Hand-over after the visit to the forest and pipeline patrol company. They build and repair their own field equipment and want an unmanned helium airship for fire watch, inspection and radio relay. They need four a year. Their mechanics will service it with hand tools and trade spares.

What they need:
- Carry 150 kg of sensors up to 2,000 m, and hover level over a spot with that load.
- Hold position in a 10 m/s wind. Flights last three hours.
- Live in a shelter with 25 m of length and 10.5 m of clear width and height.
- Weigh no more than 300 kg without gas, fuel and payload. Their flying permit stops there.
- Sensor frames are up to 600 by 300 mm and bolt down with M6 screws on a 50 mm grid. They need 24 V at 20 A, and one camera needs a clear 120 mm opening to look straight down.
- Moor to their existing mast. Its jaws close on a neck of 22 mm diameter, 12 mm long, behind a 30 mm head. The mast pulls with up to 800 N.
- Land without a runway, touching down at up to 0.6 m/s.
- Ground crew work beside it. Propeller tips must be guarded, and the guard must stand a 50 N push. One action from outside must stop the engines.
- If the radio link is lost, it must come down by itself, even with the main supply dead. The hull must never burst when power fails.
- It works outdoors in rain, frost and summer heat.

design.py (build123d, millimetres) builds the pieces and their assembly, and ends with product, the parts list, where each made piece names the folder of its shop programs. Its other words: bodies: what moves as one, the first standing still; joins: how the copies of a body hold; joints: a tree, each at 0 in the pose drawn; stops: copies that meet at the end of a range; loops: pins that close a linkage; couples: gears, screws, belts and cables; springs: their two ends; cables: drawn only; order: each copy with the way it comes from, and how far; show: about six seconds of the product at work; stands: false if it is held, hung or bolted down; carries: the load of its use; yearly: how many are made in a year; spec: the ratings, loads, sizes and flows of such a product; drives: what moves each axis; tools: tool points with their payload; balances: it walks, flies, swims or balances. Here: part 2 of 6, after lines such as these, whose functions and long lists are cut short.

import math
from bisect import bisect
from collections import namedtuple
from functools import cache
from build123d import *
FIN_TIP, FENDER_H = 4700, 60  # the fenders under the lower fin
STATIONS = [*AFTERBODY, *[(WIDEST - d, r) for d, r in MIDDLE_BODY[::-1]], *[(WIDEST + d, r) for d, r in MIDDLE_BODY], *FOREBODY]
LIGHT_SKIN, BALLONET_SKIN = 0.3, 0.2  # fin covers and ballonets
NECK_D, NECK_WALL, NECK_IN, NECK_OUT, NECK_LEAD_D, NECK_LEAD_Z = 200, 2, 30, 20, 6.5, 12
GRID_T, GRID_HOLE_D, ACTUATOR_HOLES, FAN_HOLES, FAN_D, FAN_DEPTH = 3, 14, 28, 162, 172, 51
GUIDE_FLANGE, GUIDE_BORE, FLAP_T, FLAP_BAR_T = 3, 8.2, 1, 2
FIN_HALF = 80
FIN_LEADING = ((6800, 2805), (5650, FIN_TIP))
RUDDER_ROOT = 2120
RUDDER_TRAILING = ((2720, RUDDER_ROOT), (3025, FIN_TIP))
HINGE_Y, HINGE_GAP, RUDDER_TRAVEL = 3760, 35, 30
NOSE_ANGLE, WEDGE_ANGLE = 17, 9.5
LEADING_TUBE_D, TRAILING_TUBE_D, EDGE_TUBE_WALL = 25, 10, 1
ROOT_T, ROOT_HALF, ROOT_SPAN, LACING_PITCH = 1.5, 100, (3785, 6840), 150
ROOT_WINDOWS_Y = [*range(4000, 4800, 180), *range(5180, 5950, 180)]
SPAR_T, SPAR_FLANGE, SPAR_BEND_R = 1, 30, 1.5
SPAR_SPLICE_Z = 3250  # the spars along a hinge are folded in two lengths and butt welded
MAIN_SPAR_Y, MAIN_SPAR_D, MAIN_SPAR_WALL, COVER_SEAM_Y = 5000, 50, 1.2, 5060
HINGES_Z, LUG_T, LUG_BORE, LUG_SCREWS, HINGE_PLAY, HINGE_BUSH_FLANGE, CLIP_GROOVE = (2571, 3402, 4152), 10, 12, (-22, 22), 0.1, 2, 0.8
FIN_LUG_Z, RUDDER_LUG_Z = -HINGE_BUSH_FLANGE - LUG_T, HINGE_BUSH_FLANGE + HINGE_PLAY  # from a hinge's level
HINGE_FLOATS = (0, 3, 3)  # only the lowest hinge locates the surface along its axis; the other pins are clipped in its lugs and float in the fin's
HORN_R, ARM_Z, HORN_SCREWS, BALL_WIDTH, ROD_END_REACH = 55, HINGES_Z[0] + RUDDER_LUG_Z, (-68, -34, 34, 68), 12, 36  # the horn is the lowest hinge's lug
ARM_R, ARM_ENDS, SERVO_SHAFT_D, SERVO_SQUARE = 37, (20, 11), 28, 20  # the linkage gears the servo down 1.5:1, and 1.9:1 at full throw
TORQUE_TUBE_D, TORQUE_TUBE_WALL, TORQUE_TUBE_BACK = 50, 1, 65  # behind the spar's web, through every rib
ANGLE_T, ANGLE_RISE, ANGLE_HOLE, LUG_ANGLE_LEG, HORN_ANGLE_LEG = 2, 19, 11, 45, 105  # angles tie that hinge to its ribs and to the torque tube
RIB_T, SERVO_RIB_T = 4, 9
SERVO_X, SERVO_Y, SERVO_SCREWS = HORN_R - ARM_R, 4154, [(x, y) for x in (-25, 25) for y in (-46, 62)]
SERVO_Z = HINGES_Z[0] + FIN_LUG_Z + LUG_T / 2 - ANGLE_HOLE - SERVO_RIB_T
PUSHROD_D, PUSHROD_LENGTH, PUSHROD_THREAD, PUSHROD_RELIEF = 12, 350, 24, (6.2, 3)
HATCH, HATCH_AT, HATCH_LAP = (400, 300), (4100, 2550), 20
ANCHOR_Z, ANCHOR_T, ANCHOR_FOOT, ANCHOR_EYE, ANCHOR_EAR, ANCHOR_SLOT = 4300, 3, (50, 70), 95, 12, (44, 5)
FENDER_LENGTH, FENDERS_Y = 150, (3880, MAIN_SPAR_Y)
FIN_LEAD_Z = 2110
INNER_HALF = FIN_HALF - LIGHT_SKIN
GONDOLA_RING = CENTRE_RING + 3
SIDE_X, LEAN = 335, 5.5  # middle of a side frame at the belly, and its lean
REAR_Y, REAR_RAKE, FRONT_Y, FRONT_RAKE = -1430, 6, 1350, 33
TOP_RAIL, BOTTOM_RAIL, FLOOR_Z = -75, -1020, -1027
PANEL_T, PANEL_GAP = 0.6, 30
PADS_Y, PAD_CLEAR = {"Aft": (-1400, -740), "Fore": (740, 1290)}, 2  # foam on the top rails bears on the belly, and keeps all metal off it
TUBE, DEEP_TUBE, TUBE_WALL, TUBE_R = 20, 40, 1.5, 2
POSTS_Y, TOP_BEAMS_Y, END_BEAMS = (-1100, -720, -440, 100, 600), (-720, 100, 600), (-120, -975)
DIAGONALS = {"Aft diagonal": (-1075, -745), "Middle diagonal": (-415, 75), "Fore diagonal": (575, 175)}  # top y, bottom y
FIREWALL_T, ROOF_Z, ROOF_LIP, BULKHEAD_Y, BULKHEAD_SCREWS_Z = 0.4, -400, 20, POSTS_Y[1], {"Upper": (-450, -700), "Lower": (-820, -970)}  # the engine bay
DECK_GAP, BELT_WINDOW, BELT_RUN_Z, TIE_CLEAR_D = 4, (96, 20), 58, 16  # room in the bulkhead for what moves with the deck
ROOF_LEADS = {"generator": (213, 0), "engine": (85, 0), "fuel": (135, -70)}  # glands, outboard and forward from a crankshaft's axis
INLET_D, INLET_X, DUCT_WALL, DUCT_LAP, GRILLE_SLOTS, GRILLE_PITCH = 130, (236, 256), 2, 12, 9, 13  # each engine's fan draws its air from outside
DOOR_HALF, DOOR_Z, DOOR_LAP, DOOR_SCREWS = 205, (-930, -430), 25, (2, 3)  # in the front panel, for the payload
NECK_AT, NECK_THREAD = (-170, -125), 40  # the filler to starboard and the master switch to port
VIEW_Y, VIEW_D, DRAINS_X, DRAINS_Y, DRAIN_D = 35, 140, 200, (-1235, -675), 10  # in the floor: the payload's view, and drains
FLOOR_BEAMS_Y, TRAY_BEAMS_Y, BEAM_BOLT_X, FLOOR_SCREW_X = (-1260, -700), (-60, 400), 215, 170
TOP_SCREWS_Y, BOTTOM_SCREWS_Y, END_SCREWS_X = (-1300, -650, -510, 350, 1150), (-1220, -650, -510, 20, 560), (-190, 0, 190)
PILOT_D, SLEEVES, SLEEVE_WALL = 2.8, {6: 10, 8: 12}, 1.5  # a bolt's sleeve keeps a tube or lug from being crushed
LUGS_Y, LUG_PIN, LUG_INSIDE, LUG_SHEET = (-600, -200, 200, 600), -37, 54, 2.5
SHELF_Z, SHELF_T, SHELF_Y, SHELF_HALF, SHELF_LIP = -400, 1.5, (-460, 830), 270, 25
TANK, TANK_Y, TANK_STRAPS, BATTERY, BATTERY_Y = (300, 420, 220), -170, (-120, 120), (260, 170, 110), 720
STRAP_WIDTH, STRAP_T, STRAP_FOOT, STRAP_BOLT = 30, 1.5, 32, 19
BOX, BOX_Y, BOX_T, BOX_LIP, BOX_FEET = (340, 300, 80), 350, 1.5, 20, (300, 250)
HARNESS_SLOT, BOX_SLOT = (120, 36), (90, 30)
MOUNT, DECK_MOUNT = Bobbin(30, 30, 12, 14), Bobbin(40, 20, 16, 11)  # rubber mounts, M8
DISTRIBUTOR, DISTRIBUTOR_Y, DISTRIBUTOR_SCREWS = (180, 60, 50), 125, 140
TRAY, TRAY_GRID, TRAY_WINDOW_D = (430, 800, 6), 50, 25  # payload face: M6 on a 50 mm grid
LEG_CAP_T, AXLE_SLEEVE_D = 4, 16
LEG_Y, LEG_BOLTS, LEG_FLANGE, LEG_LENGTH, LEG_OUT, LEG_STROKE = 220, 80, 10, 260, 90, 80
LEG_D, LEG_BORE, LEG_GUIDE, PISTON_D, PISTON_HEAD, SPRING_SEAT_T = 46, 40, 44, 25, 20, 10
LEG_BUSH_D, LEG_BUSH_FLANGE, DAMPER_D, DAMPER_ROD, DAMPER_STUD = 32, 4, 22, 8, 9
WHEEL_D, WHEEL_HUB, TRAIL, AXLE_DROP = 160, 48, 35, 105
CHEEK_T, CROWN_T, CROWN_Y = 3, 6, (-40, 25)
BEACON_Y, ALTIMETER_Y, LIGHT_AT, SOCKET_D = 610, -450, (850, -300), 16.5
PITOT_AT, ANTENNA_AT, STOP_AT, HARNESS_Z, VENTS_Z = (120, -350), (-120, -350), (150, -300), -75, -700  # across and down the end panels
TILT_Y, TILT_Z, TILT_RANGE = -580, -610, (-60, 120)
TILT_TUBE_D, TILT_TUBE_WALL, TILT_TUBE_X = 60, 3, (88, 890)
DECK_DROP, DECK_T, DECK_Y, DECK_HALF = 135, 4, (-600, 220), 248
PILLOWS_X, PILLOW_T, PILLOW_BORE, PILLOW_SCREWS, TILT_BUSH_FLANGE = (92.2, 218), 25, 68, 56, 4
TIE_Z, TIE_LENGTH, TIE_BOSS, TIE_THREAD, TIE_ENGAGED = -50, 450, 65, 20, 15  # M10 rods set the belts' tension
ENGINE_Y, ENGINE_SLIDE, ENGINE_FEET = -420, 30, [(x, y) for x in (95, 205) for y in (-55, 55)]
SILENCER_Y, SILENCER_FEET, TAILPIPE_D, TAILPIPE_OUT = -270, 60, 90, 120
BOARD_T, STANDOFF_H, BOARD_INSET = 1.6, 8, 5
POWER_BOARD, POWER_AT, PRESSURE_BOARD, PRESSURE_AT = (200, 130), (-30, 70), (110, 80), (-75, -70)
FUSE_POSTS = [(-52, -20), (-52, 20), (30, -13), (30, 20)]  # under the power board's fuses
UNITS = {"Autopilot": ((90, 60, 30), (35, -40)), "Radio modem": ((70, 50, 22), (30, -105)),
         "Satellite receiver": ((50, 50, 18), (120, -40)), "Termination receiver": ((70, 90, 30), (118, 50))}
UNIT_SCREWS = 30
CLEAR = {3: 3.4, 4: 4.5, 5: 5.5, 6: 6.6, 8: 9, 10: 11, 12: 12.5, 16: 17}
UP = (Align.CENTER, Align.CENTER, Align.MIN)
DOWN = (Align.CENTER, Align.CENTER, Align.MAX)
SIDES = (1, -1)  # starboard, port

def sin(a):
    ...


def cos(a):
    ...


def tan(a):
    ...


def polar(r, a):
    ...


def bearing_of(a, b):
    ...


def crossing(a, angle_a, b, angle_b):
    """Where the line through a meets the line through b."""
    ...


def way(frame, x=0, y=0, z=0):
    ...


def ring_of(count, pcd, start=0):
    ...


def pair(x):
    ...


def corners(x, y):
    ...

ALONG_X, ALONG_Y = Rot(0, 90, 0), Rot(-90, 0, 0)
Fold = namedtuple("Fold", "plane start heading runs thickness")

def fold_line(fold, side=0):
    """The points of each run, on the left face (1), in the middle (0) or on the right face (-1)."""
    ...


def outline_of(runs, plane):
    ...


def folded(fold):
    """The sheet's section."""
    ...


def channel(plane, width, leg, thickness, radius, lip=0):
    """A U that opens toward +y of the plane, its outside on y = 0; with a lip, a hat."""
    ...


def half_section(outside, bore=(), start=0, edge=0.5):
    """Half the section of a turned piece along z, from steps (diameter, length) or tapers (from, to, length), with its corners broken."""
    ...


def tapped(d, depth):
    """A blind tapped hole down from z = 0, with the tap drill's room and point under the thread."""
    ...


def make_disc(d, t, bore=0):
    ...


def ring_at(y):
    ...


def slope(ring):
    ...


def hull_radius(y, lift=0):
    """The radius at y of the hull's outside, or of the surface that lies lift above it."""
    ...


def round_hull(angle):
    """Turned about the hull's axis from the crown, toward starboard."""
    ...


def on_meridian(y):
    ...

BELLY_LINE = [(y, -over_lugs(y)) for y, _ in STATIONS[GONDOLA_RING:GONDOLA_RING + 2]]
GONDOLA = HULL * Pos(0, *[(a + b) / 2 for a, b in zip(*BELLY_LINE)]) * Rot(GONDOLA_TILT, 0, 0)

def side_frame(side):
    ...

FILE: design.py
@cache
def make_fan_impeller():
    with BuildPart() as impeller:
        revolve(half_section([(68, 38)], [(0, 8.8), (44.2, 29.2)], start=6))
        with Locations(*[place * Pos(0, 0, 25) * Rot(35, 0, 0) for place in ring_of(5, 98)]):
            Box(44, 44, 2)
        Cylinder(22.1, 60, align=UP, mode=Mode.SUBTRACT)
        with Locations((0, 0, 6)):
            Cylinder(23, 8.8, align=UP)
    return impeller.part


@cache
def make_fan_flap():
    """Two rubber wings that the fan lifts and the ballonet's air shuts."""
    with BuildPart() as flap:
        Cylinder(NECK_D / 2 - 3, FLAP_T, align=UP)
        with Locations(*ring_of(2, FAN_HOLES)):
            Hole(CLEAR[4] / 2)
    return flap.part


@cache
def make_flap_bar():
    with BuildPart() as bar:
        with BuildSketch():
            SlotCenterToCenter(FAN_HOLES + 12, 16)
        extrude(amount=FLAP_BAR_T)
        with Locations(*ring_of(2, FAN_HOLES)):
            Hole(CLEAR[4] / 2)
    return bar.part


# ================================================================ fins and control surfaces
FINS = [round_hull(90 * k) for k in range(4)]
SWEEP = bearing_of(*FIN_LEADING) - 90
TRAILING_RAKE = 90 - bearing_of(*RUDDER_TRAILING)
LEADING_PLANE = Plane((0, *FIN_LEADING[1]), x_dir=(1, 0, 0), z_dir=(0, -sin(SWEEP), cos(SWEEP)))
TRAILING_PLANE = Plane((0, *RUDDER_TRAILING[1]), x_dir=(-1, 0, 0), z_dir=(0, sin(TRAILING_RAKE), cos(TRAILING_RAKE)))
FIN_WEB_Y, RUDDER_WEB_Y = HINGE_Y + HINGE_GAP, HINGE_Y - HINGE_GAP
FIN_SPAR_FOLD = channel(Plane((0, FIN_WEB_Y, 0)), 2 * INNER_HALF, SPAR_FLANGE, SPAR_T, SPAR_BEND_R)
RUDDER_SPAR_FOLD = channel(Plane((0, RUDDER_WEB_Y, RUDDER_ROOT + RIB_T), x_dir=(-1, 0, 0), z_dir=(0, 0, 1)), 2 * INNER_HALF, SPAR_FLANGE, SPAR_T, SPAR_BEND_R)
TIP_RIB_Z = FIN_TIP - RIB_T
BALL_Z = ARM_Z - BALL_WIDTH / 2
TORQUE_TUBE_Y = RUDDER_WEB_Y - TORQUE_TUBE_BACK
ANCHORS_Y = (FIN_WEB_Y - ANCHOR_T / 2, MAIN_SPAR_Y + (MAIN_SPAR_D + ANCHOR_T) / 2)
ROOT_KINKS = [y for y, _ in STATIONS if ROOT_SPAN[0] < y < ROOT_SPAN[1]]


def edge_fold(plane, heading, flank, angle, tube):
    """A cover that runs along one flank, round the edge's tube and back; the edge lies on the plane's origin."""
    runs = [*flank, (180 - 2 * angle, tube / 2), *flank[::-1]]
    tip = fold_line(Fold(plane, (0, 0), heading, runs, LIGHT_SKIN))[len(flank)][1]
    return Fold(plane, (-tip.X, -tip.Y - LIGHT_SKIN / 2), heading, runs, LIGHT_SKIN)


def rise_to(tube, angle):
    """How much of the fin's half thickness a flank has to cover."""
    return FIN_HALF - LIGHT_SKIN / 2 - (tube + LIGHT_SKIN) / 2 * cos(angle)


FLANK_R = (rise_to(LEADING_TUBE_D, NOSE_ANGLE) - 10 * sin(NOSE_ANGLE)) / (1 - cos(NOSE_ANGLE)) - LIGHT_SKIN / 2
LEADING_FOLD = edge_fold(LEADING_PLANE, 90, [20, (NOSE_ANGLE, FLANK_R), 10], NOSE_ANGLE, LEADING_TUBE_D)
TRAILING_FOLD = edge_fold(TRAILING_PLANE, 90 + WEDGE_ANGLE, [rise_to(TRAILING_TUBE_D, WEDGE_ANGLE) / sin(WEDGE_ANGLE)], WEDGE_ANGLE, TRAILING_TUBE_D)


def behind_edge(fold, depth, z):
    """The y at height z of the line that runs depth inside a leading or trailing edge."""
    at, along = fold.plane.from_local_coords((0, -depth, 0)), fold.plane.z_dir
    return at.Y + (z - at.Z) * along.Y / along.Z


def seam_y(fold, z):
    return behind_edge(fold, -fold.start[1], z)


def root_top(y):
    return y, hull_radius(y, ROOT_T)


def root_plane(y):
    return Plane(on_meridian(y) * Pos(0, 0, ROOT_T))


def root_fold():
    ys, radius = [ROOT_SPAN[0], *ROOT_KINKS], 3
    aft, fore = [slope(ring_at(y)) for y in ys[:-1]]
    flats = [(b - a) / cos(s) - radius * tan((aft - fore) / 2) for a, b, s in zip(ys, ys[1:], (aft, fore))]
    return Fold(Plane.YZ, Vector(ys[0], hull_radius(ys[0])) + polar(ROOT_T / 2, aft + 90), aft, [flats[0], (fore - aft, radius), flats[1]], ROOT_T)


@cache
def make_fin_root():
    """The sole that is bonded and laced to the hull."""
    with BuildPart() as root:
        extrude(folded(root_fold()), ROOT_HALF, both=True)
        with Locations(*[on_meridian(y) * Pos(side * (ROOT_HALF - 10), 0) for y in range(ROOT_SPAN[0] + 60, ROOT_KINKS[1], LACING_PITCH) for side in SIDES]):
            Cylinder(3, 10, mode=Mode.SUBTRACT)
        with Locations(*[on_meridian(y) for y in ROOT_WINDOWS_Y]):
            Cylinder(65, 10, mode=Mode.SUBTRACT)
    return root.part


ROOT_TOE = on_meridian(ROOT_KINKS[1])


@cache
def make_root_toe():
    """The sole's fore end, which would not go on the cutting table with the rest."""
    length = (ROOT_SPAN[1] - ROOT_KINKS[1]) / cos(slope(ring_at(ROOT_SPAN[1])))
    edge = [(ROOT_HALF, 0), (ROOT_HALF, length - 450), (30, length)]
    with BuildPart() as toe:
        with BuildSketch():
            Polygon(*edge, *[(-x, y) for x, y in edge[::-1]], align=None)
            with Locations((0, 1.5 * LACING_PITCH)):
                Circle(50, mode=Mode.SUBTRACT)
                with GridLocations(2 * ROOT_HALF - 20, LACING_PITCH, 2, 2):
                    Circle(3, mode=Mode.SUBTRACT)
        extrude(amount=ROOT_T)
    return toe.part


def lug_screws(web_y, z, offsets, backing=0):
    """Heads on the inside of a spar's web, or of the angle that backs it."""
    inward = 1 if web_y > HINGE_Y else -1
    return [Pos(x, web_y + inward * (SPAR_T + backing), z + LUG_T / 2) * Rot(-90 * inward, 0, 0) for x in offsets]


FIN_LUG_SCREWS = [place for z in HINGES_Z for place in lug_screws(FIN_WEB_Y, z + FIN_LUG_Z, LUG_SCREWS, ANGLE_T * (z == HINGES_Z[0]))]
RUDDER_LUGS_Z = [z + RUDDER_LUG_Z + play for z, play in zip(HINGES_Z, HINGE_FLOATS)]
RUDDER_LUG_SCREWS = lug_screws(RUDDER_WEB_Y, ARM_Z, HORN_SCREWS, ANGLE_T) + [place for z in RUDDER_LUGS_Z[1:] for place in lug_screws(RUDDER_WEB_Y, z, LUG_SCREWS)]


def angle_fold(leg):
    return Fold(Plane.YZ, (ANGLE_T / 2, ANGLE_RISE), -90, [ANGLE_RISE - 2 * ANGLE_T, (90, ANGLE_T), leg - 2 * ANGLE_T], ANGLE_T)


def rib_angle(screws, leg):
    with BuildPart() as angle:
        extrude(folded(angle_fold(leg)), max(screws) + 8, both=True)
        with Locations(*[Pos(x, 0, ANGLE_HOLE) * ALONG_Y for x in screws]):
            Hole(CLEAR[5] / 2)
    return angle.part


@cache
def make_lug_angle():
    return rib_angle(LUG_SCREWS, LUG_ANGLE_LEG)


@cache
def make_horn_angle():
    """It takes the horn's moment into the torque tube."""
    with BuildPart() as angle:
        add(rib_angle(HORN_SCREWS, HORN_ANGLE_LEG))
        with Locations((0, TORQUE_TUBE_BACK - SPAR_T)):
            Hole(TORQUE_TUBE_D / 2 + 0.1)
    return angle.part


TORQUE_TUBE_LENGTH = TIP_RIB_Z - RUDDER_ROOT - RIB_T


def make_torque_tube():
    return make_disc(TORQUE_TUBE_D, TORQUE_TUBE_LENGTH, TORQUE_TUBE_D - 2 * TORQUE_TUBE_WALL)


@cache
def make_inner_spar():
    with BuildPart() as spar:
        extrude(folded(FIN_SPAR_FOLD), SPAR_SPLICE_Z, dir=(0, 0, 1))
        split(bisect_by=root_plane(FIN_WEB_Y))
        split(bisect_by=Plane.XY.offset(root_top(FIN_WEB_Y + SPAR_BEND_R + 1.5 * SPAR_T)[1]))  # square across the bends
        with Locations(*FIN_LUG_SCREWS[:2]):
            Cylinder(CLEAR[5] / 2, 10, mode=Mode.SUBTRACT)
        with BuildSketch(Plane.XZ.offset(-FIN_WEB_Y)):
            with Locations((HORN_R - 2, HINGES_Z[0])):  # for the horn and the pushrod
                RectangleRounded(38, 34, 4)
            with Locations((0, FIN_LEAD_Z)):  # for the servo's lead
                Circle(12)
        extrude(amount=5, both=True, mode=Mode.SUBTRACT)
    return spar.part


@cache
def make_outer_spar():
    with BuildPart() as spar:
        extrude(folded(FIN_SPAR_FOLD), TIP_RIB_Z, dir=(0, 0, 1))
        split(bisect_by=Plane.XY.offset(SPAR_SPLICE_Z))
        with Locations(*FIN_LUG_SCREWS[2:]):
            Cylinder(CLEAR[5] / 2, 10, mode=Mode.SUBTRACT)
    return spar.part


@cache
def make_main_spar():
    with BuildPart() as spar:
        with Locations((0, MAIN_SPAR_Y)):
            add(make_disc(MAIN_SPAR_D, TIP_RIB_Z, MAIN_SPAR_D - 2 * MAIN_SPAR_WALL))
        split(bisect_by=root_plane(MAIN_SPAR_Y))
    return spar.part


def edge_tube_place(fold, d):
    return Location(fold.plane) * Pos(0, -LIGHT_SKIN - d / 2)


def edge_tube_cuts(fold, d, foot):
    return [Plane(edge_tube_place(fold, d).inverse() * Location(plane)) for plane in (foot, Plane.XY.offset(TIP_RIB_Z))]


LEADING_CUTS = edge_tube_cuts(LEADING_FOLD, LEADING_TUBE_D, root_plane(FIN_LEADING[0][0]))
TRAILING_CUTS = edge_tube_cuts(TRAILING_FOLD, TRAILING_TUBE_D, Plane.XY.offset(RUDDER_ROOT + RIB_T))


def edge_tube(d, cuts):
    with BuildPart() as tube:
        with BuildSketch():
            Circle(d / 2)
            Circle(d / 2 - EDGE_TUBE_WALL, mode=Mode.SUBTRACT)
        extrude(amount=FIN_TIP, both=True)
        split(bisect_by=cuts[0])
        split(bisect_by=cuts[1], keep=Keep.BOTTOM)
    return tube.part


@cache
def make_leading_tube():
    return edge_tube(LEADING_TUBE_D, LEADING_CUTS)


@cache
def make_trailing_tube():
    return edge_tube(TRAILING_TUBE_D, TRAILING_CUTS)


def rib_section(fold, z):
    """The room inside the covers at a rib's upper face, laid on the xy plane."""
    runs = fold_line(fold, 1)
    back = [Vector(side * INNER_HALF, -FIN_TIP) for side in SIDES]
    with BuildPart() as room:
        extrude(outline_of([*runs, (runs[0][0], back[0]), back, (back[1], runs[-1][-1])], fold.plane), 2 * FIN_TIP, both=True)
        cut = section(section_by=Plane.XY.offset(z + RIB_T), mode=Mode.PRIVATE)
    return Pos(0, 0, -z - RIB_T) * cut


def between(aft, fore):
    """The band from one y to another."""
    with BuildSketch() as band:
        with Locations((0, (aft + fore) / 2)):
            Rectangle(4 * FIN_HALF, abs(fore - aft))
    return band.sketch


def spar_notches(web_y):
    """What a rib gives up to sit inside a spar's flanges."""
    inward, edge = (1 if web_y > HINGE_Y else -1), INNER_HALF - SPAR_T - 0.1
    notch = [(edge - 2, SPAR_T - 1), (FIN_HALF, SPAR_T - 1), (FIN_HALF, SPAR_FLANGE + 1), (edge, SPAR_FLANGE + 1), (edge, SPAR_T + 2), (edge - 2, SPAR_T)]
    with BuildSketch() as notches:
        for side in SIDES:
            Polygon(*[(side * x, web_y + inward * y) for x, y in notch[::side * inward]], align=None)
    return notches.sketch


def lightening(aft, fore, width=104, web=35, longest=300):
    """A row of slots that fills the chord from aft to fore."""
    count = math.ceil((fore - aft + web) / (longest + web))
    pitch = (fore - aft + web) / count
    with BuildSketch() as slots:
        with Locations(*[(0, aft + (pitch - web) / 2 + k * pitch) for k in range(count)]):
            RectangleRounded(width, pitch - web, 20)
    return slots.sketch


@cache
def make_fin_rib(z):
    with BuildPart() as rib:
        with BuildSketch():
            add(rib_section(LEADING_FOLD, z))
            add(between(FIN_WEB_Y + SPAR_T, behind_edge(LEADING_FOLD, LEADING_TUBE_D + LIGHT_SKIN, z + RIB_T)), mode=Mode.INTERSECT)
            add(spar_notches(FIN_WEB_Y), mode=Mode.SUBTRACT)
            add(lightening(FIN_WEB_Y + 60, MAIN_SPAR_Y - 60), mode=Mode.SUBTRACT)
            add(lightening(MAIN_SPAR_Y + 60, behind_edge(LEADING_FOLD, 330, z)), mode=Mode.SUBTRACT)
            with Locations((0, MAIN_SPAR_Y)):
                Circle(MAIN_SPAR_D / 2 + 0.1, mode=Mode.SUBTRACT)
        extrude(amount=RIB_T)
    return rib.part


@cache
def make_servo_rib():
    with BuildPart() as rib:
        with BuildSketch():
            add(rib_section(LEADING_FOLD, SERVO_Z))
            add(between(FIN_WEB_Y + SPAR_T, MAIN_SPAR_Y + 60), mode=Mode.INTERSECT)
            add(spar_notches(FIN_WEB_Y), mode=Mode.SUBTRACT)
            add(lightening(SERVO_Y + 105, MAIN_SPAR_Y - 50, 124), mode=Mode.SUBTRACT)
            with Locations((0, MAIN_SPAR_Y)):
                Circle(MAIN_SPAR_D / 2 + 0.1, mode=Mode.SUBTRACT)
            with Locations((SERVO_X, SERVO_Y)):
                Circle(SERVO_SHAFT_D / 2 + 2, mode=Mode.SUBTRACT)
                with Locations(*SERVO_SCREWS):
                    Circle(CLEAR[5] / 2, mode=Mode.SUBTRACT)
        extrude(amount=SERVO_RIB_T)
    return rib.part


@cache
def make_fin_tip():
    with BuildPart() as tip:
        with BuildSketch():
            add(rib_section(LEADING_FOLD, TIP_RIB_Z))
            add(between(FIN_WEB_Y, ROOT_SPAN[1]), mode=Mode.INTERSECT)
        extrude(amount=RIB_T)
    return tip.part


@cache
def make_rudder_rib(z):
    with BuildPart() as rib:
        with BuildSketch():
            add(rib_section(TRAILING_FOLD, z))
            add(between(behind_edge(TRAILING_FOLD, TRAILING_TUBE_D + LIGHT_SKIN, z + RIB_T), RUDDER_WEB_Y - SPAR_T), mode=Mode.INTERSECT)
            add(spar_notches(RUDDER_WEB_Y), mode=Mode.SUBTRACT)
            add(lightening(seam_y(TRAILING_FOLD, z) - 40, TORQUE_TUBE_Y - 60), mode=Mode.SUBTRACT)
            with Locations((0, TORQUE_TUBE_Y)):
                Circle(TORQUE_TUBE_D / 2 + 0.1, mode=Mode.SUBTRACT)
        extrude(amount=RIB_T)
    return rib.part


@cache
def make_rudder_end(z):
    with BuildPart() as end:
        with BuildSketch():
            add(rib_section(TRAILING_FOLD, z))
            add(between(0, RUDDER_WEB_Y), mode=Mode.INTERSECT)
        extrude(amount=RIB_T)
    return end.part


def rudder_spar(keep):
    with BuildPart() as spar:
        extrude(folded(RUDDER_SPAR_FOLD), TIP_RIB_Z - RUDDER_ROOT - RIB_T, dir=(0, 0, 1))
        with Locations(*RUDDER_LUG_SCREWS):
            Cylinder(CLEAR[5] / 2, 10, mode=Mode.SUBTRACT)
        split(bisect_by=Plane.XY.offset(SPAR_SPLICE_Z), keep=keep)
    return spar.part


@cache
def make_inner_rudder_spar():
    return rudder_spar(Keep.BOTTOM)


@cache
def make_outer_rudder_spar():
    return rudder_spar(Keep.TOP)


@cache
def make_leading_cover():
    with BuildPart() as cover:
        extrude(folded(LEADING_FOLD), FIN_TIP, both=True)
        split(bisect_by=root_plane(FIN_LEADING[0][0]))
        split(bisect_by=Plane.XY.offset(FIN_TIP), keep=Keep.BOTTOM)
    return cover.part


@cache
def make_trailing_cover():
    with BuildPart() as cover:
        extrude(folded(TRAILING_FOLD), FIN_TIP, both=True)
        split(bisect_by=Plane.XY.offset(RUDDER_ROOT))
        split(bisect_by=Plane.XY.offset(FIN_TIP), keep=Keep.BOTTOM)
    return cover.part


@cache
def make_aft_cover():
    with BuildPart() as cover:
        with BuildSketch(Plane.YZ):
            Polygon(*map(root_top, (FIN_WEB_Y, ROOT_KINKS[0], COVER_SEAM_Y)), (COVER_SEAM_Y, FIN_TIP), (FIN_WEB_Y, FIN_TIP), align=None)
            with Locations(HATCH_AT):
                RectangleRounded(*HATCH, 40, mode=Mode.SUBTRACT)
            with Locations((ANCHORS_Y[1], ANCHOR_Z)):
                SlotOverall(*ANCHOR_SLOT, rotation=90, mode=Mode.SUBTRACT)
        extrude(amount=LIGHT_SKIN / 2, both=True)
    return cover.part


@cache
def make_fore_cover():
    top = (seam_y(LEADING_FOLD, FIN_TIP), FIN_TIP)
    foot = crossing(top, 90 + SWEEP, root_top(ROOT_KINKS[1]), slope(ring_at(ROOT_KINKS[1])))
    with BuildPart() as cover:
        with BuildSketch(Plane.YZ):
            Polygon(root_top(COVER_SEAM_Y), root_top(ROOT_KINKS[1]), foot, top, (COVER_SEAM_Y, FIN_TIP), align=None)
        extrude(amount=LIGHT_SKIN / 2, both=True)
    return cover.part


@cache
def make_rudder_cover():
    with BuildPart() as cover:
        with BuildSketch(Plane.YZ):
            Polygon((RUDDER_WEB_Y, RUDDER_ROOT), (RUDDER_WEB_Y, FIN_TIP), *[(seam_y(TRAILING_FOLD, z), z) for z in (FIN_TIP, RUDDER_ROOT)], align=None)
        extrude(amount=LIGHT_SKIN / 2, both=True)
    return cover.part


@cache
def make_servo_flap():
    with BuildPart() as flap:
        with BuildSketch(Plane.YZ):
            RectangleRounded(HATCH[0] + 2 * HATCH_LAP, HATCH[1] + 2 * HATCH_LAP, 40 + HATCH_LAP)
        extrude(amount=LIGHT_SKIN / 2, both=True)
    return flap.part


LUG_THREAD = 12.5


def lug_holes(screws):
    return [Pos(x, HINGE_GAP, LUG_T / 2) * ALONG_Y for x in screws]


def lug(screws, arm=0):
    """A plate with a hinge's eye at the origin, and tapped holes in the edge that stands on a spar; arm: to a second eye."""
    half = max(screws) + 9
    with BuildPart() as plate:
        with BuildSketch():
            with BuildLine():
                eyes = [CenterArc((-arm, 0), 11, 200, 68), CenterArc((0, 0), 13, 268, 25)] if arm else [CenterArc((0, 0), 13, 210, 120)]
                Polyline(eyes[-1] @ 1, (half, HINGE_GAP - 16), (half, HINGE_GAP), (-half, HINGE_GAP), (-half, HINGE_GAP - 16), eyes[0] @ 0)
                if arm:
                    Line(eyes[0] @ 1, eyes[1] @ 0)
            make_face()
        extrude(amount=LUG_T)
        Hole(LUG_BORE / 2)
        if arm:
            with Locations((-arm, 0)):
                Hole(4)
        with Locations(*lug_holes(screws)):
            add(tapped(5, LUG_THREAD), mode=Mode.SUBTRACT)
    return plate.part


@cache
def make_hinge_lug():
    return lug(LUG_SCREWS)


@cache
def make_horn():
    return lug(HORN_SCREWS, HORN_R)


@cache
def make_hinge_bush():
    with BuildPart() as bush:
        revolve(half_section([(LUG_BORE + 0.04, LUG_T), (18, HINGE_BUSH_FLANGE)], [(8.1, LUG_T + HINGE_BUSH_FLANGE)], start=-LUG_T, edge=0.3))
    return bush.part


HingePin = namedtuple("HingePin", "grip tail")
LOCATING_PIN, FLOATING_PIN = HingePin(RUDDER_LUG_Z + LUG_T - FIN_LUG_Z + 2 * HINGE_PLAY, 3), HingePin(LUG_T + HINGE_BUSH_FLANGE + 2 * HINGE_PLAY, 20)
PIN_HEADS = [Pos(0, HINGE_Y, z + LUG_T + HINGE_PLAY) for z in RUDDER_LUGS_Z]
PIN_CLIPS = [head * Pos(0, 0, 0.05 - size.grip - CLIP_GROOVE) for head, size in zip(PIN_HEADS, (LOCATING_PIN, FLOATING_PIN, FLOATING_PIN))]


@cache
def make_hinge_pin(size):
    with BuildPart() as pin:
        revolve(half_section([(7.98, size.tail), (6, CLIP_GROOVE), (7.98, size.grip), (16, 3)], start=-sum(size) - CLIP_GROOVE, edge=0))
        chamfer([*pin.edges().group_by(Axis.Z)[0], *pin.edges().group_by(Axis.Z)[-1]], 0.5)
    return pin.part


@cache
def make_servo_case():
    with BuildPart() as case:
        with BuildSketch():
            with Locations((0, 8)):
                RectangleRounded(66, 126, 8)
        extrude(amount=-70)
        with Locations((0, 40, -70)):  # motor
            Cylinder(26, 60, align=DOWN)
        with Locations((0, -20, -70)):  # socket
            Cylinder(9, 18, align=DOWN)
        Cylinder(SERVO_SHAFT_D / 2 + 0.05, 30, align=DOWN, mode=Mode.SUBTRACT)
        with Locations(*SERVO_SCREWS):
            Cylinder(2.5, 12, align=DOWN, mode=Mode.SUBTRACT)
    return case.part


@cache
def make_servo_shaft():
    seat = ARM_Z - SERVO_Z
    with BuildPart() as shaft:
        with Locations((0, 0, seat)):
            Cylinder(SERVO_SHAFT_D / 2, seat + 29.9, align=DOWN)
        with BuildSketch(Plane.XY.offset(seat)):
            RectangleRounded(SERVO_SQUARE, SERVO_SQUARE, 2)
        extrude(amount=LUG_T - 0.2)
        with Locations((0, 0, seat + LUG_T)):
            Cylinder(4, 18, align=DOWN, mode=Mode.SUBTRACT)
    return shaft.part


def lever_outline(length, hub_r, eye_r):
    spread = math.degrees(math.acos((hub_r - eye_r) / length))
    with BuildSketch() as outline:
        with BuildLine():
            hub, eye = CenterArc((0, 0), hub_r, spread, 360 - 2 * spread), CenterArc((length, 0), eye_r, -spread, 2 * spread)
            Line(hub @ 1, eye @ 0)
            Line(eye @ 1, hub @ 0)
        make_face()
    return outline.sketch


@cache
def make_servo_arm():
    with BuildPart() as arm:
        with BuildSketch():
            add(lever_outline(ARM_R, *ARM_ENDS))
            RectangleRounded(SERVO_SQUARE + 0.04, SERVO_SQUARE + 0.04, 1.5, mode=Mode.SUBTRACT)
        extrude(amount=LUG_T)
        with Locations((ARM_R, 0)):
            Hole(4)
    return arm.part


@cache
def make_rod_end():
    """Female M8; its shank lies along +y."""
    with BuildPart() as end:
        Cylinder(12, 9)
        with Locations(Pos(0, 9) * ALONG_Y):
            Cylinder(4.4, 6, align=UP)
        with Locations(Pos(0, ROD_END_REACH) * ALONG_Y):
            Cylinder(5.75, ROD_END_REACH - 13, align=DOWN)
            Cylinder(4, 18, align=DOWN, mode=Mode.SUBTRACT)
        Sphere(7.95, mode=Mode.SUBTRACT)
    return end.part


@cache
def make_rod_ball():
    with BuildPart() as ball:
        Sphere(7.9)
        Box(20, 20, BALL_WIDTH, mode=Mode.INTERSECT)
        Hole(4.05)
    return ball.part


@cache
def make_pushrod():
    end = [(6.5, 8, 0.75), (8, PUSHROD_THREAD - 0.75), PUSHROD_RELIEF, (PUSHROD_D - 1, PUSHROD_D, 0.5)]
    middle = PUSHROD_LENGTH - 2 * sum(step[-1] for step in end)
    with BuildPart() as rod:
        revolve(half_section([*end, (PUSHROD_D, middle), *[(*step[-2::-1], step[-1]) for step in end[::-1]]], start=-PUSHROD_LENGTH, edge=0))
    return rod.part


@cache
def make_wire_anchor():
    """A plate across a spar, in the plane of the bracing wires, with an eye for each."""
    foot = corners(*ANCHOR_FOOT)
    with BuildPart() as anchor:
        with BuildSketch(Plane.XZ):
            with BuildLine():
                ears = [CenterArc((side * ANCHOR_EYE, 0), ANCHOR_EAR, 90 - 90 * side - 72, 144) for side in SIDES]
                Polyline(ears[0] @ 1, foot[3], foot[1], ears[1] @ 0)
                Polyline(ears[1] @ 1, foot[0], foot[2], ears[0] @ 0)
            make_face()
            with Locations(*[(x, 0) for x in pair(ANCHOR_EYE)]):
                Circle(CLEAR[6] / 2, mode=Mode.SUBTRACT)
        extrude(amount=ANCHOR_T / 2, both=True)
    return anchor.part


@cache
def make_fender():
    """A hollow D section on z = 0."""
    with BuildPart() as fender:
        with BuildSketch(Plane.XZ):
            with BuildLine():
                nose = CenterArc((0, FENDER_H / 2), FENDER_H / 2, 0, 180)
                Polyline(nose @ 1, *[(x, 0) for x in pair(FENDER_H / 2)], nose @ 0)
            make_face()
            with Locations((0, FENDER_H / 2)):
                Circle(FENDER_H / 3, mode=Mode.SUBTRACT)
        extrude(amount=FENDER_LENGTH / 2, both=True)
    return fender.part


# ================================================================ gondola frame
# A length of box tube: its place in a side frame or in the gondola, the normals of its two cuts, its through holes (place, diameter), and its depth.
Member = namedtuple("Member", "place length cuts holes depth")
DECK_Z = TILT_Z - DECK_DROP
SIDE_SCREWS = [(y, TOP_RAIL) for y in TOP_SCREWS_Y] + [(y, BOTTOM_RAIL) for y in BOTTOM_SCREWS_Y]
ENDS = {"Rear": (REAR_Y, REAR_RAKE, -1), "Front": (FRONT_Y, FRONT_RAKE, 1)}


def member(a, b, across, cut_a, cut_b, holes=(), depth=TUBE):
    a, b = Vector(a), Vector(b)
    place = Location(Plane(a, x_dir=across, z_dir=b - a))
    normals = [way(place.inverse(), *cut) for cut in (cut_a, cut_b)]
    return Member(place, (b - a).length, [n * math.copysign(1, n.Z) for n in normals], [(place.inverse() * hole, d) for hole, d in holes], depth)


def end_y(end, v, inset=0):
    """The y of the frame's rear or front face at the height v in a side frame."""
    y, rake, out = ENDS[end]
    return y + out * (v * tan(rake) - inset / cos(rake))


def end_normal(end):
    _, rake, out = ENDS[end]
    return 0, out * cos(rake), -sin(rake)


def end_wall(end):
    """In the gondola: the inside of the rear or front panel, z outward and y upward."""
    y, rake, out = ENDS[end]
    upward = Vector(0, out * tan(rake), cos(LEAN)).normalized()
    return Location(Plane((0, y, 0), x_dir=(-out, 0, 0), z_dir=Vector(-out, 0, 0).cross(upward))) * Pos(0, 0, 1)


def rail(v, screws):
    holes = [(Pos(0, y, v) * ALONG_X, PILOT_D) for y in screws]
    return member((0, end_y("Rear", v), v), (0, end_y("Front", v), v), (1, 0, 0), end_normal("Rear"), end_normal("Front"), holes)


def upright(top_y, bottom_y, screws_z=()):
    holes = [(Pos(0, 0, z / cos(LEAN)) * ALONG_Y, PILOT_D) for z in screws_z]
    return member((0, bottom_y, BOTTOM_RAIL + TUBE / 2), (0, top_y, TOP_RAIL - TUBE / 2), (1, 0, 0), (0, 0, 1), (0, 0, 1), holes)


def end_post(end):
    return upright(end_y(end, TOP_RAIL - TUBE / 2, TUBE / 2), end_y(end, BOTTOM_RAIL + TUBE / 2, TUBE / 2))


def half_width(z, out):
    """The gondola's half width at z, out from the middle of the side frame."""
    return SIDE_X + z * tan(LEAN) + out / cos(LEAN)


def beam(frame, holes=(), d=0, depth=TUBE):
    """Across the gondola, its axis along the frame's x and its holes along the frame's z."""
    centre = frame.position
    reach = Vector(half_width(centre.Z, -TUBE / 2), 0, 0)
    return member(centre - reach, centre + reach, way(frame, z=1), (cos(LEAN), 0, sin(LEAN)), (cos(LEAN), 0, -sin(LEAN)), [(frame * Pos(x, 0), d) for x in holes], depth)


def end_beam(end, down):
    return beam(end_wall(end) * Pos(0, end_height(end, down), -TUBE / 2), END_SCREWS_X, PILOT_D)


def end_height(end, z):
    """How far along an end panel the height z lies."""
    return (z - end_wall(end).position.Z) / way(end_wall(end), y=1).Z


MEMBERS = {
    "Top rail": rail(TOP_RAIL, TOP_SCREWS_Y),
    "Bottom rail": rail(BOTTOM_RAIL, BOTTOM_SCREWS_Y),
    "Rear post": end_post("Rear"),
    "Front post": end_post("Front"),
    "Post": upright(0, 0),
    "Bulkhead post": upright(0, 0, [z for zs in BULKHEAD_SCREWS_Z.values() for z in zs]),
    **{name: upright(*ends) for name, ends in DIAGONALS.items()},
    "Top beam": beam(Pos(0, 0, TOP_RAIL)),
    "Shelf beam": beam(Pos(0, 0, SHELF_Z - TUBE / 2), pair(BEAM_BOLT_X), SLEEVES[6] + 0.1),
    "Roof beam": beam(Pos(0, 0, ROOF_Z - TUBE / 2), pair(FLOOR_SCREW_X), PILOT_D),
    "Deck beam": beam(Pos(0, 0, DECK_Z - DECK_T - DECK_MOUNT.high - TUBE / 2), pair(BEAM_BOLT_X), SLEEVES[8] + 0.1),
    "Floor beam": beam(Pos(0, 0, FLOOR_Z + TUBE / 2), pair(FLOOR_SCREW_X), PILOT_D),
    "Tray beam": beam(Pos(0, 0, FLOOR_Z + DEEP_TUBE / 2), pair(FLOOR_SCREW_X), SLEEVES[8] + 0.1, DEEP_TUBE),
    "Leg beam": beam(Pos(0, 0, FLOOR_Z + DEEP_TUBE / 2), pair(LEG_BOLTS / 2), SLEEVES[6] + 0.1, DEEP_TUBE),
    **{f"{end} {level} beam": end_beam(end, z) for end in ENDS for level, z in zip(("upper", "lower"), END_BEAMS)},
}
DECK_BEAMS_Y, SHELF_BEAMS_Y, LEG_BEAMS_Y = POSTS_Y[:3], POSTS_Y[2:], (LEG_Y - LEG_BOLTS / 2, LEG_Y + LEG_BOLTS / 2)
ROOF_BEAMS_Y, PLAIN_POSTS_Y = POSTS_Y[:2], [y for y in POSTS_Y if y != BULKHEAD_Y]


@cache
def make_frame_tube(name):
    tube = MEMBERS[name]
    with BuildPart() as part:
        with BuildSketch(Plane.XY.offset(-TUBE)):
            RectangleRounded(tube.depth, TUBE, TUBE_R)
            RectangleRounded(tube.depth - 2 * TUBE_WALL, TUBE - 2 * TUBE_WALL, TUBE_R - TUBE_WALL, mode=Mode.SUBTRACT)
        extrude(amount=tube.length + 2 * TUBE)
        split(bisect_by=Plane((0, 0, 0), z_dir=tube.cuts[0]))
        split(bisect_by=Plane((0, 0, tube.length), z_dir=tube.cuts[1]), keep=Keep.BOTTOM)
        for place, d in tube.holes:
            with Locations(place):
                Cylinder(d / 2, 2 * tube.depth, mode=Mode.SUBTRACT)
    return part.part


def make_sleeve(bolt, length):
    return make_disc(SLEEVES[bolt], length, SLEEVES[bolt] - 2 * SLEEVE_WALL)

def in_sides(name, ys=(0,)):
    return [side_frame(side) * Pos(0, y) * MEMBERS[name].place * make_frame_tube(name) for side in SIDES for y in ys]


def across(name, ys=(0,)):
    return [GONDOLA * Pos(0, y) * MEMBERS[name].place * make_frame_tube(name) for y in ys]


LUG_RISE, LUG_SLEEVE = LUG_PIN - TOP_RAIL - TUBE / 2, LUG_INSIDE - 0.1
LUG_FOLD = channel(Plane.YZ, LUG_INSIDE + 2 * LUG_SHEET, LUG_RISE + 12, LUG_SHEET, LUG_SHEET)


@cache
def make_suspension_lug():
    with BuildPart() as part:
        extrude(folded(LUG_FOLD), TUBE / 2, both=True)
        fillet(part.edges().filter_by(Axis.Y).group_by(Axis.Z)[-1], 6)
        with Locations(Pos(0, 0, LUG_RISE) * ALONG_Y):
            Hole(4.2)
    return part.part


# ================================================================ firewall
ROOF, BULKHEAD = GONDOLA * Pos(0, 0, ROOF_Z + FIREWALL_T), GONDOLA * Pos(0, BULKHEAD_Y + TUBE / 2 + FIREWALL_T)
ROOF_Y = (round(end_y("Rear", ROOF_Z - ROOF_LIP)) + 1, BULKHEAD_Y + TUBE / 2)
ROOF_FOLD = Fold(Plane.YZ, (ROOF_Y[0] + FIREWALL_T / 2, -ROOF_LIP), 90, [ROOF_LIP - FIREWALL_T - 1, (-90, 1), ROOF_Y[1] - ROOF_Y[0] - FIREWALL_T - 1], FIREWALL_T)
ROOF_SCREWS = [(x, y) for y in ROOF_BEAMS_Y for x in pair(FLOOR_SCREW_X)]
ROOF_GLANDS = [(side * x, TILT_Y + ENGINE_Y + y) for side in SIDES for x, y in ROOF_LEADS.values()]
BULKHEAD_SCREWS = {level: [(side * half_width(z, 0), z) for z in zs for side in SIDES] for level, zs in BULKHEAD_SCREWS_Z.items()}
TIES_X = [x + PILLOW_T / 2 for x in PILLOWS_X]


def make_firewall_roof():
    """It reaches the side panels, and is notched round the side frames."""
    (top, bottom), share = DIAGONALS["Aft diagonal"], (TOP_RAIL - TUBE / 2 - ROOF_Z / cos(LEAN)) / (TOP_RAIL - BOTTOM_RAIL - TUBE)
    notches_y = [ROOF_Y[0] + TUBE / 2, *ROOF_BEAMS_Y, round(top + share * (bottom - top))]
    with BuildPart() as roof:
        extrude(folded(ROOF_FOLD), half_width(ROOF_Z, TUBE / 2) - 1, both=True)
        with Locations(*[(side * (half_width(ROOF_Z - ROOF_LIP, -TUBE / 2) + TUBE - 0.5), y) for side in SIDES for y in notches_y]):
            Box(2 * TUBE, TUBE + 6, 3 * ROOF_LIP, mode=Mode.SUBTRACT)
        for places, d in ((ROOF_SCREWS, 4), (ROOF_GLANDS, SOCKET_D)):
            with Locations(*places):
                Hole(d / 2)
    return roof.part


def bulkhead(level, foot, top):
    edge = [(half_width(z, TUBE / 2) - 1, z) for z in (foot, top)]
    with BuildSketch() as outline:
        Polygon(*edge, *[(-x, z) for x, z in edge[::-1]], align=None)
        with Locations(*BULKHEAD_SCREWS[level]):
            Circle(2, mode=Mode.SUBTRACT)
    return outline.sketch


def make_upper_bulkhead():
    """The belts go in edgewise through the slit that joins their two slots."""
    with BuildPart() as wall:
        with BuildSketch(Plane.XZ):
            add(bulkhead("Upper", DECK_Z + DECK_GAP, ROOF_Z + FIREWALL_T))
            with Locations((0, TILT_Z)):
                Rectangle(12, 2 * BELT_RUN_Z, mode=Mode.SUBTRACT)
                with Locations(*[(0, z) for z in pair(BELT_RUN_Z)]):
                    RectangleRounded(*BELT_WINDOW, 4, mode=Mode.SUBTRACT)
                with Locations(*[(side * x, TIE_Z) for side in SIDES for x in TIES_X]):
                    Circle(TIE_CLEAR_D / 2, mode=Mode.SUBTRACT)
        extrude(amount=FIREWALL_T)
    return wall.part


def make_lower_bulkhead():
    with BuildPart() as wall:
        with BuildSketch(Plane.XZ):
            add(bulkhead("Lower", FLOOR_Z + TUBE + 3, DECK_Z - DECK_T - DECK_GAP))
            with Locations(*[(x, DECK_Z - DECK_T) for x in pair(BEAM_BOLT_X)]):
                RectangleRounded(DECK_MOUNT.d + 2 * DECK_GAP, 2 * DECK_MOUNT.high + DECK_GAP, 4, mode=Mode.SUBTRACT)
        extrude(amount=FIREWALL_T)
    return wall.part


@cache
def make_air_duct():
    """From an engine's fan inlet, along x, to the side panel."""
    with BuildPart() as duct:
        with Locations(Pos(INLET_X[1] - DUCT_LAP, 0) * ALONG_X):
            add(make_disc(INLET_D + 2 * DUCT_WALL, 100, INLET_D - 0.2))
        split(bisect_by=Plane((half_width(TILT_Z, TUBE / 2), 0, 0), z_dir=(-cos(LEAN), 0, sin(LEAN))))
    return duct.part


# ================================================================ gondola shell
TILT_V = TILT_Z / cos(LEAN) + TUBE / 2 * tan(LEAN)  # where the tilt axis passes a side panel
PANEL_FOOT = BOTTOM_RAIL - TUBE / 2


def under_belly(aft, fore, gap):
    """An edge in a side frame that follows the belly, from fore to aft."""
    half = math.dist(*BELLY_LINE) / 2
    rise = [(ring, abs(tan(slope(GONDOLA_RING + ring) - slope(GONDOLA_RING)))) for ring in (-1, 1)]
    height = lambda y: max(0, *[(ring * y - half) * rate for ring, rate in rise]) - gap
    return [(y, height(y)) for y in sorted([aft, fore, *[y for y in (-half, half) if aft < y < fore]], reverse=True)]


@cache
def make_saddle_pad(end):
    with BuildPart() as pad:
        with BuildSketch(Plane.YZ) as outline:
            Polygon(*[(y, TOP_RAIL + TUBE / 2) for y in PADS_Y[end]], *under_belly(*PADS_Y[end], PAD_CLEAR), align=None)
            fillet([ends.sort_by(Axis.Y)[-1] for ends in (outline.vertices().group_by(Axis.X)[k] for k in (0, -1))], 25)
        extrude(amount=TUBE / 2, both=True)
    return pad.part


def side_panel(end):
    out = ENDS[end][2]
    corner = end_y(end, under_belly(ENDS[end][0], ENDS[end][0] + 1, PANEL_GAP)[0][1])
    split_y = TILT_Y + out * 0.25
    aft, fore = sorted((split_y, corner))
    foot = sorted([(split_y, PANEL_FOOT), (end_y(end, PANEL_FOOT), PANEL_FOOT)])
    with BuildPart() as panel:
        with BuildSketch(Plane.YZ):
            Polygon(*foot, *under_belly(aft, fore, PANEL_GAP), align=None)
            with Locations((TILT_Y, TILT_V)):
                Circle(TILT_TUBE_D / 2 + 6, mode=Mode.SUBTRACT)
            with Locations(*SIDE_SCREWS):
                Circle(2, mode=Mode.SUBTRACT)
            for at, d in ((LIGHT_AT, SOCKET_D), (NECK_AT, NECK_THREAD + 0.5)):
                with Locations(at):
                    Circle(d / 2, mode=Mode.SUBTRACT)
            for v in [(k - GRILLE_SLOTS // 2) * GRILLE_PITCH for k in range(GRILLE_SLOTS)]:
                with Locations((TILT_Y + ENGINE_Y, TILT_V + v)):
                    SlotOverall(round(2 * math.sqrt((INLET_D / 2 - 2) ** 2 - v ** 2)), GRILLE_PITCH - 3, mode=Mode.SUBTRACT)
        extrude(amount=PANEL_T / 2, both=True)
    return panel.part


@cache
def make_aft_side_panel():
    return side_panel("Rear")


@cache
def make_fore_side_panel():
    return side_panel("Front")


def end_screws(end):
    return [(x, end_height(end, z)) for z in END_BEAMS for x in END_SCREWS_X]


def on_end(end, at):
    return GONDOLA * end_wall(end) * Pos(at[0], end_height(end, at[1]), PANEL_T)


def vents():
    with BuildSketch() as slots:
        with GridLocations(200, 18, 2, 24):
            SlotOverall(170, 10)
    return slots.sketch


DOOR_FOOT, DOOR_TOP = [end_height("Front", z) for z in DOOR_Z]
DOOR, DOOR_SIZE = Pos(0, (DOOR_FOOT + DOOR_TOP) / 2), (2 * DOOR_HALF, round(DOOR_TOP - DOOR_FOOT))
DOOR_HOLES = list(GridLocations(DOOR_SIZE[0] + DOOR_LAP, DOOR_SIZE[1] / 2 - DOOR_LAP, *DOOR_SCREWS))


def end_panel(end, sockets):
    top, foot = -PANEL_GAP, FLOOR_Z
    edge = [(half_width(z, TUBE / 2 + PANEL_T), end_height(end, z)) for z in (foot, top)]
    with BuildSketch() as outline:
        Polygon(*edge, *[(-x, y) for x, y in edge[::-1]], align=None)
        with Locations(*end_screws(end)):
            Circle(2, mode=Mode.SUBTRACT)
        with Locations(*[(x, end_height(end, z)) for x, z in sockets]):
            Circle(SOCKET_D / 2, mode=Mode.SUBTRACT)
        with Locations((0, end_height(end, HARNESS_Z))):  # for the harness or the handling lines
            SlotOverall(*HARNESS_SLOT, mode=Mode.SUBTRACT)
    return outline.sketch


@cache
def make_grommet(slot, wall):
    """A U-strip round a cable slot's edge."""
    with BuildPart() as strip:
        with BuildSketch():
            SlotOverall(*[size + 10 for size in slot])
            SlotOverall(*[size - 3 for size in slot], mode=Mode.SUBTRACT)
        extrude(amount=wall / 2 + 1.5, both=True)
        with BuildSketch():
            SlotOverall(*[size + 20 for size in slot])
            SlotOverall(*slot, mode=Mode.SUBTRACT)
        extrude(amount=wall / 2, both=True, mode=Mode.SUBTRACT)
    return strip.part


def make_rear_panel():
    """The engines' cooling air leaves through its vents."""
    with BuildPart() as panel:
        with BuildSketch():
            add(end_panel("Rear", [STOP_AT, ANTENNA_AT]))
            with Locations((0, end_height("Rear", VENTS_Z))):
                add(vents(), mode=Mode.SUBTRACT)
        extrude(amount=PANEL_T)
    return panel.part


def make_front_panel():
    with BuildPart() as panel:
        with BuildSketch():
            add(end_panel("Front", [PITOT_AT, ANTENNA_AT]))
            with Locations(DOOR):
                RectangleRounded(*DOOR_SIZE, 30, mode=Mode.SUBTRACT)
                with Locations(*DOOR_HOLES):
                    Circle(CLEAR[5] / 2, mode=Mode.SUBTRACT)
        extrude(amount=PANEL_T)
    return panel.part


def make_payload_door():
    with BuildPart() as door:
        with BuildSketch():
            RectangleRounded(*[size + 2 * DOOR_LAP for size in DOOR_SIZE], 30)
            add(vents(), mode=Mode.SUBTRACT)
            with Locations(*DOOR_HOLES):
                Circle(CLEAR[5] / 2, mode=Mode.SUBTRACT)
        extrude(amount=PANEL_T)
    return door.part


@cache
def make_anchor_nut():
    with BuildPart() as nut:
        revolve(half_section([(19, 1), (9, 6)], [(5, 7)], edge=0))
    return nut.part


FLOOR = GONDOLA * Pos(0, 0, FLOOR_Z - PANEL_T)
FLOOR_SCREWS = [(x, y) for y in FLOOR_BEAMS_Y for x in pair(FLOOR_SCREW_X)]
TRAY_MOUNTS = [(x, y) for y in TRAY_BEAMS_Y for x in pair(FLOOR_SCREW_X)]
LEG_SCREWS = [(x, y) for y in LEG_BEAMS_Y for x in pair(LEG_BOLTS / 2)]


def make_floor_panel():
    aft, fore = end_y("Rear", PANEL_FOOT - 3), end_y("Front", PANEL_FOOT - 3)
    with BuildPart() as panel:
        with BuildSketch():
            with Locations((0, (aft + fore) / 2)):
                Rectangle(2 * half_width(FLOOR_Z, TUBE / 2), fore - aft)
            for places, d in ((FLOOR_SCREWS, 4), (TRAY_MOUNTS, CLEAR[8]), (LEG_SCREWS, CLEAR[6]), ([(0, BEACON_Y), (0, ALTIMETER_Y)], SOCKET_D), ([(0, TILT_Y + SILENCER_Y)], TAILPIPE_D + 12),
                              ([(0, VIEW_Y)], VIEW_D), ([(x, y) for x in pair(DRAINS_X) for y in DRAINS_Y], DRAIN_D)):
                with Locations(*places):
                    Circle(d / 2, mode=Mode.SUBTRACT)
        extrude(amount=PANEL_T)
    return panel.part


def panel_unit(steps):
    """A fitting on an M16 x 1.5 neck, which points to -z."""
    with BuildPart() as unit:
        revolve(half_section([(16, 14), *steps], start=-14))
    return unit.part


def make_beacon():
    return panel_unit([(90, 20), (76, 25), (76, 60, 20), (60, 24, 12)])


def make_altimeter():
    return panel_unit([(70, 12), (70, 50, 6)])


@cache
def make_position_light():
    return panel_unit([(40, 6), (32, 20, 12)])


def make_pitot_tube():
    return panel_unit([(30, 8), (10, 150), (10, 5, 10)])


def make_antenna():
    return panel_unit([(26, 14), (12, 6, 170)])


def make_stop_button():
    return panel_unit([(24, 8), (16, 5), (32, 7), (32, 20, 3)])


NECK_BACK = 44


def make_fuel_filler():
    with BuildPart() as filler:
        revolve(half_section([(32, NECK_BACK - 14), (NECK_THREAD, 14), (60, 3), (52, 10)], [(28, NECK_BACK), (0, 13)], start=-NECK_BACK))
    return filler.part


def make_master_switch():
    with BuildPart() as switch:
        revolve(half_section([(37, NECK_BACK - 14), (NECK_THREAD, 14), (60, 3), (24, 4)], start=-NECK_BACK))
        with Locations((0, 0, 7)):
            Box(46, 10, 12, align=UP)
    return switch.part


# ================================================================ shelf, avionics and payload tray
SHELF = GONDOLA * Pos(0, 0, SHELF_Z + SHELF_T)
SHELF_FOLD = channel(Plane.XZ.offset(-SHELF_Y[0]), 2 * SHELF_HALF, SHELF_LIP, SHELF_T, 2)
SHELF_BOLTS = [(x, y) for y in SHELF_BEAMS_Y for x in pair(BEAM_BOLT_X)]
TANK_STRAPS_Y = [TANK_Y + y for y in TANK_STRAPS]
STRAP_SCREWS = [(x, y) for size, ys in ((TANK, TANK_STRAPS_Y), (BATTERY, [BATTERY_Y])) for y in ys for x in pair(size[0] / 2 + STRAP_BOLT)]
BOX_MOUNTS = [(x, BOX_Y + y) for x, y in corners(*BOX_FEET)]
DISTRIBUTOR_HOLES = [(x, DISTRIBUTOR_Y) for x in pair(DISTRIBUTOR_SCREWS / 2)]
TANK_INLET = (55, 0, TANK[2] + 24)
AVIONICS = SHELF * Pos(0, BOX_Y, MOUNT.high + BOX_T)
BOX_FOLD = channel(Plane.YZ, BOX[1], BOX[2], BOX_T, 2, BOX_LIP)
BOX_LID_FOLD = channel(Plane.XZ, BOX[0] + 2 * BOX_T + 5, BOX[2], BOX_T, 2)
BOX_LID_SCREWS = corners(BOX[0] - 60, BOX[1] + BOX_LIP + 2)
BOX_LEADS_X, BOX_LEADS_Z = (-110, 0, 110), 42


def board_holes(size, at=(0, 0)):
    holes = corners(size[0] - 2 * BOARD_INSET, size[1] - 2 * BOARD_INSET) + FUSE_POSTS * (size == POWER_BOARD)
    return [(at[0] + x, at[1] + y) for x, y in holes]


STANDOFFS = board_holes(POWER_BOARD, POWER_AT) + board_holes(PRESSURE_BOARD, PRESSURE_AT)
UNIT_HOLES = [(at[0] + x, at[1]) for _, at in UNITS.values() for x in pair(UNIT_SCREWS / 2)]


def make_shelf():
    with BuildPart() as shelf:
        extrude(folded(SHELF_FOLD), SHELF_Y[1] - SHELF_Y[0], dir=(0, 1, 0))
        with BuildSketch():
            for places, d in ((SHELF_BOLTS, CLEAR[6]), (STRAP_SCREWS, 6.4), (BOX_MOUNTS, CLEAR[8]), (DISTRIBUTOR_HOLES, CLEAR[4])):
                with Locations(*places):
                    Circle(d / 2)
            with Locations((0, TANK_Y), (0, BOX_Y)):
                RectangleRounded(220, 170, 30)
            with Locations(*[(x, y) for x in pair(SHELF_HALF - 45) for y in (TANK_Y, BOX_Y)]):  # cable ways
                RectangleRounded(44, 380, 20)
        extrude(amount=SHELF_T, mode=Mode.SUBTRACT)
    return shelf.part


def strap_fold(size):
    return channel(Plane.XZ, size[0] + 2 * STRAP_T + 1, size[2] + STRAP_T, STRAP_T, 3, STRAP_FOOT)


def strap(size):
    """It lies on its back here."""
    with BuildPart() as part:
        extrude(folded(strap_fold(size)), STRAP_WIDTH / 2, both=True)
        with Locations(*[(x, 0) for x in pair(size[0] / 2 + STRAP_BOLT)]):
            Hole(CLEAR[5] / 2)
    return part.part


@cache
def make_tank_strap():
    return strap(TANK)


def make_battery_strap():
    return strap(BATTERY)


def strap_ribs(size, ys):
    """Where a case has a rib on its top, each side of a strap."""
    return [(0, y + side * (STRAP_WIDTH / 2 + 2.2), size[2] - 1) for y in ys for side in SIDES]


def make_fuel_tank():
    with BuildPart() as tank:
        Box(*TANK, align=UP)
        fillet(tank.edges(), 25)
        add(offset(amount=-2.5, mode=Mode.PRIVATE), mode=Mode.SUBTRACT)
        with Locations(*strap_ribs(TANK, TANK_STRAPS)):
            Box(TANK[0] - 60, 4, 4, align=UP)
        with Locations((0, 0, TANK[2] - 1)):  # head with the level gauge
            Cylinder(32, 44, align=UP)
        with Locations(Pos(TANK_INLET) * ALONG_X):
            Cylinder(16, 30, align=DOWN)
        with Locations(*[Pos(x, 1 - TANK[1] / 2, 40) * ALONG_Y for x in pair(60)]):  # outlets
            Cylinder(5, 20, align=DOWN)
    return tank.part


def make_battery():
    with BuildPart() as battery:
        Box(*BATTERY, align=UP)
        fillet(battery.edges(), 6)
        with Locations(*strap_ribs(BATTERY, [0])):
            Box(BATTERY[0] - 60, 4, 4, align=UP)
        with Locations(Pos(-60, -BATTERY[1] / 2, 75) * ALONG_Y):  # keyed socket
            Box(36, 20, 12, align=DOWN)
    return battery.part


def make_avionics_box():
    with BuildPart() as box:
        extrude(folded(BOX_FOLD), BOX[0] / 2, both=True)
        for places, d in ((corners(*BOX_FEET), CLEAR[8]), (STANDOFFS, 4.2), (UNIT_HOLES, CLEAR[4]), (BOX_LID_SCREWS, PILOT_D)):
            with Locations(*places):
                Hole(d / 2)
        with BuildSketch(Plane.XZ):
            with Locations(*[(x, BOX_LEADS_Z) for x in BOX_LEADS_X]):
                SlotOverall(*BOX_SLOT)
        extrude(amount=BOX[1] / 2 + 1, both=True, mode=Mode.SUBTRACT)
    return box.part


def make_avionics_lid():
    with BuildPart() as lid:
        extrude(folded(BOX_LID_FOLD), BOX[1] / 2 + BOX_LIP, both=True)
        with Locations(*BOX_LID_SCREWS):
            Hole(2)
    return lid.part


def board(size):
    with BuildPart() as part:
        with BuildSketch():
            RectangleRounded(*size, 3)
        extrude(amount=BOARD_T)
        with Locations(*board_holes(size)):
            Hole(1.6)
    return part.part


def make_power_board():
    return board(POWER_BOARD)


def make_pressure_board():
    return board(PRESSURE_BOARD)


def make_unit(size, screws=UNIT_SCREWS):
    """A closed electronic unit, tapped underneath, with its socket on top."""
    with BuildPart() as unit:
        Box(*size, align=UP)
        fillet(unit.edges().filter_by(Axis.Z), 4)
        with Locations((0, 0, size[2])):
            Box(size[0] - 20, 12, 6, align=UP)
        with Locations(*ring_of(2, screws)):
            Cylinder(2, 9, align=UP, mode=Mode.SUBTRACT)
    return unit.part


TRAY_Y = sum(TRAY_BEAMS_Y) / 2
TRAY_FEET = [(x, y - TRAY_Y) for x, y in TRAY_MOUNTS]
TRAY_GRID_SIZE, TRAY_VIEW = (7, 15), Vector(0, VIEW_Y - TRAY_Y)
TRAY_HOLES, TRAY_WINDOWS = [[place for place in GridLocations(TRAY_GRID, TRAY_GRID, *[count - fewer for count in TRAY_GRID_SIZE]) if (place.position - TRAY_VIEW).length > (VIEW_D + d) / 2 + 6]
                            for fewer, d in ((0, 6), (1, TRAY_WINDOW_D))]


def make_payload_tray():
    with BuildPart() as tray:
        with BuildSketch():
            RectangleRounded(*TRAY[:2], 20)
            for places, d in ((TRAY_HOLES, 6), (TRAY_WINDOWS, TRAY_WINDOW_D), (TRAY_FEET, CLEAR[8]), ([TRAY_VIEW], VIEW_D)):
                with Locations(*places):
                    Circle(d / 2, mode=Mode.SUBTRACT)
        extrude(amount=TRAY[2])
    return tray.part


# ================================================================ landing leg
LEG = FLOOR * Pos(0, LEG_Y, -LEG_CAP_T)
PISTON_END = -LEG_LENGTH - LEG_OUT
FORK = LEG * Pos(0, 0, PISTON_END) * Rot(0, 180, 0)
AXLE = FORK * Pos(0, -TRAIL, AXLE_DROP) * ALONG_X
FORK_INSIDE = WHEEL_HUB + 1
FORK_HALF = FORK_INSIDE / 2 + CHEEK_T


def make_leg_housing():
    seat = LEG_GUIDE - LEG_BUSH_FLANGE
    with BuildPart() as housing:
        revolve(half_section([(LEG_D, LEG_LENGTH)], [(LEG_BUSH_D, seat), (LEG_BORE, LEG_LENGTH - seat)], start=-LEG_LENGTH, edge=0))
        chamfer([*housing.edges().group_by(Axis.Z)[0], *housing.edges().group_by(Axis.Z)[-1]], 0.5)
    return housing.part


def make_leg_bush():
    """Its flange stops the piston on its way out."""
    with BuildPart() as bush:
        revolve(half_section([(LEG_BUSH_D + 0.08, LEG_GUIDE - LEG_BUSH_FLANGE), (LEG_BORE - 1, LEG_BUSH_FLANGE)], [(PISTON_D + 0.25, LEG_GUIDE)]))
    return bush.part
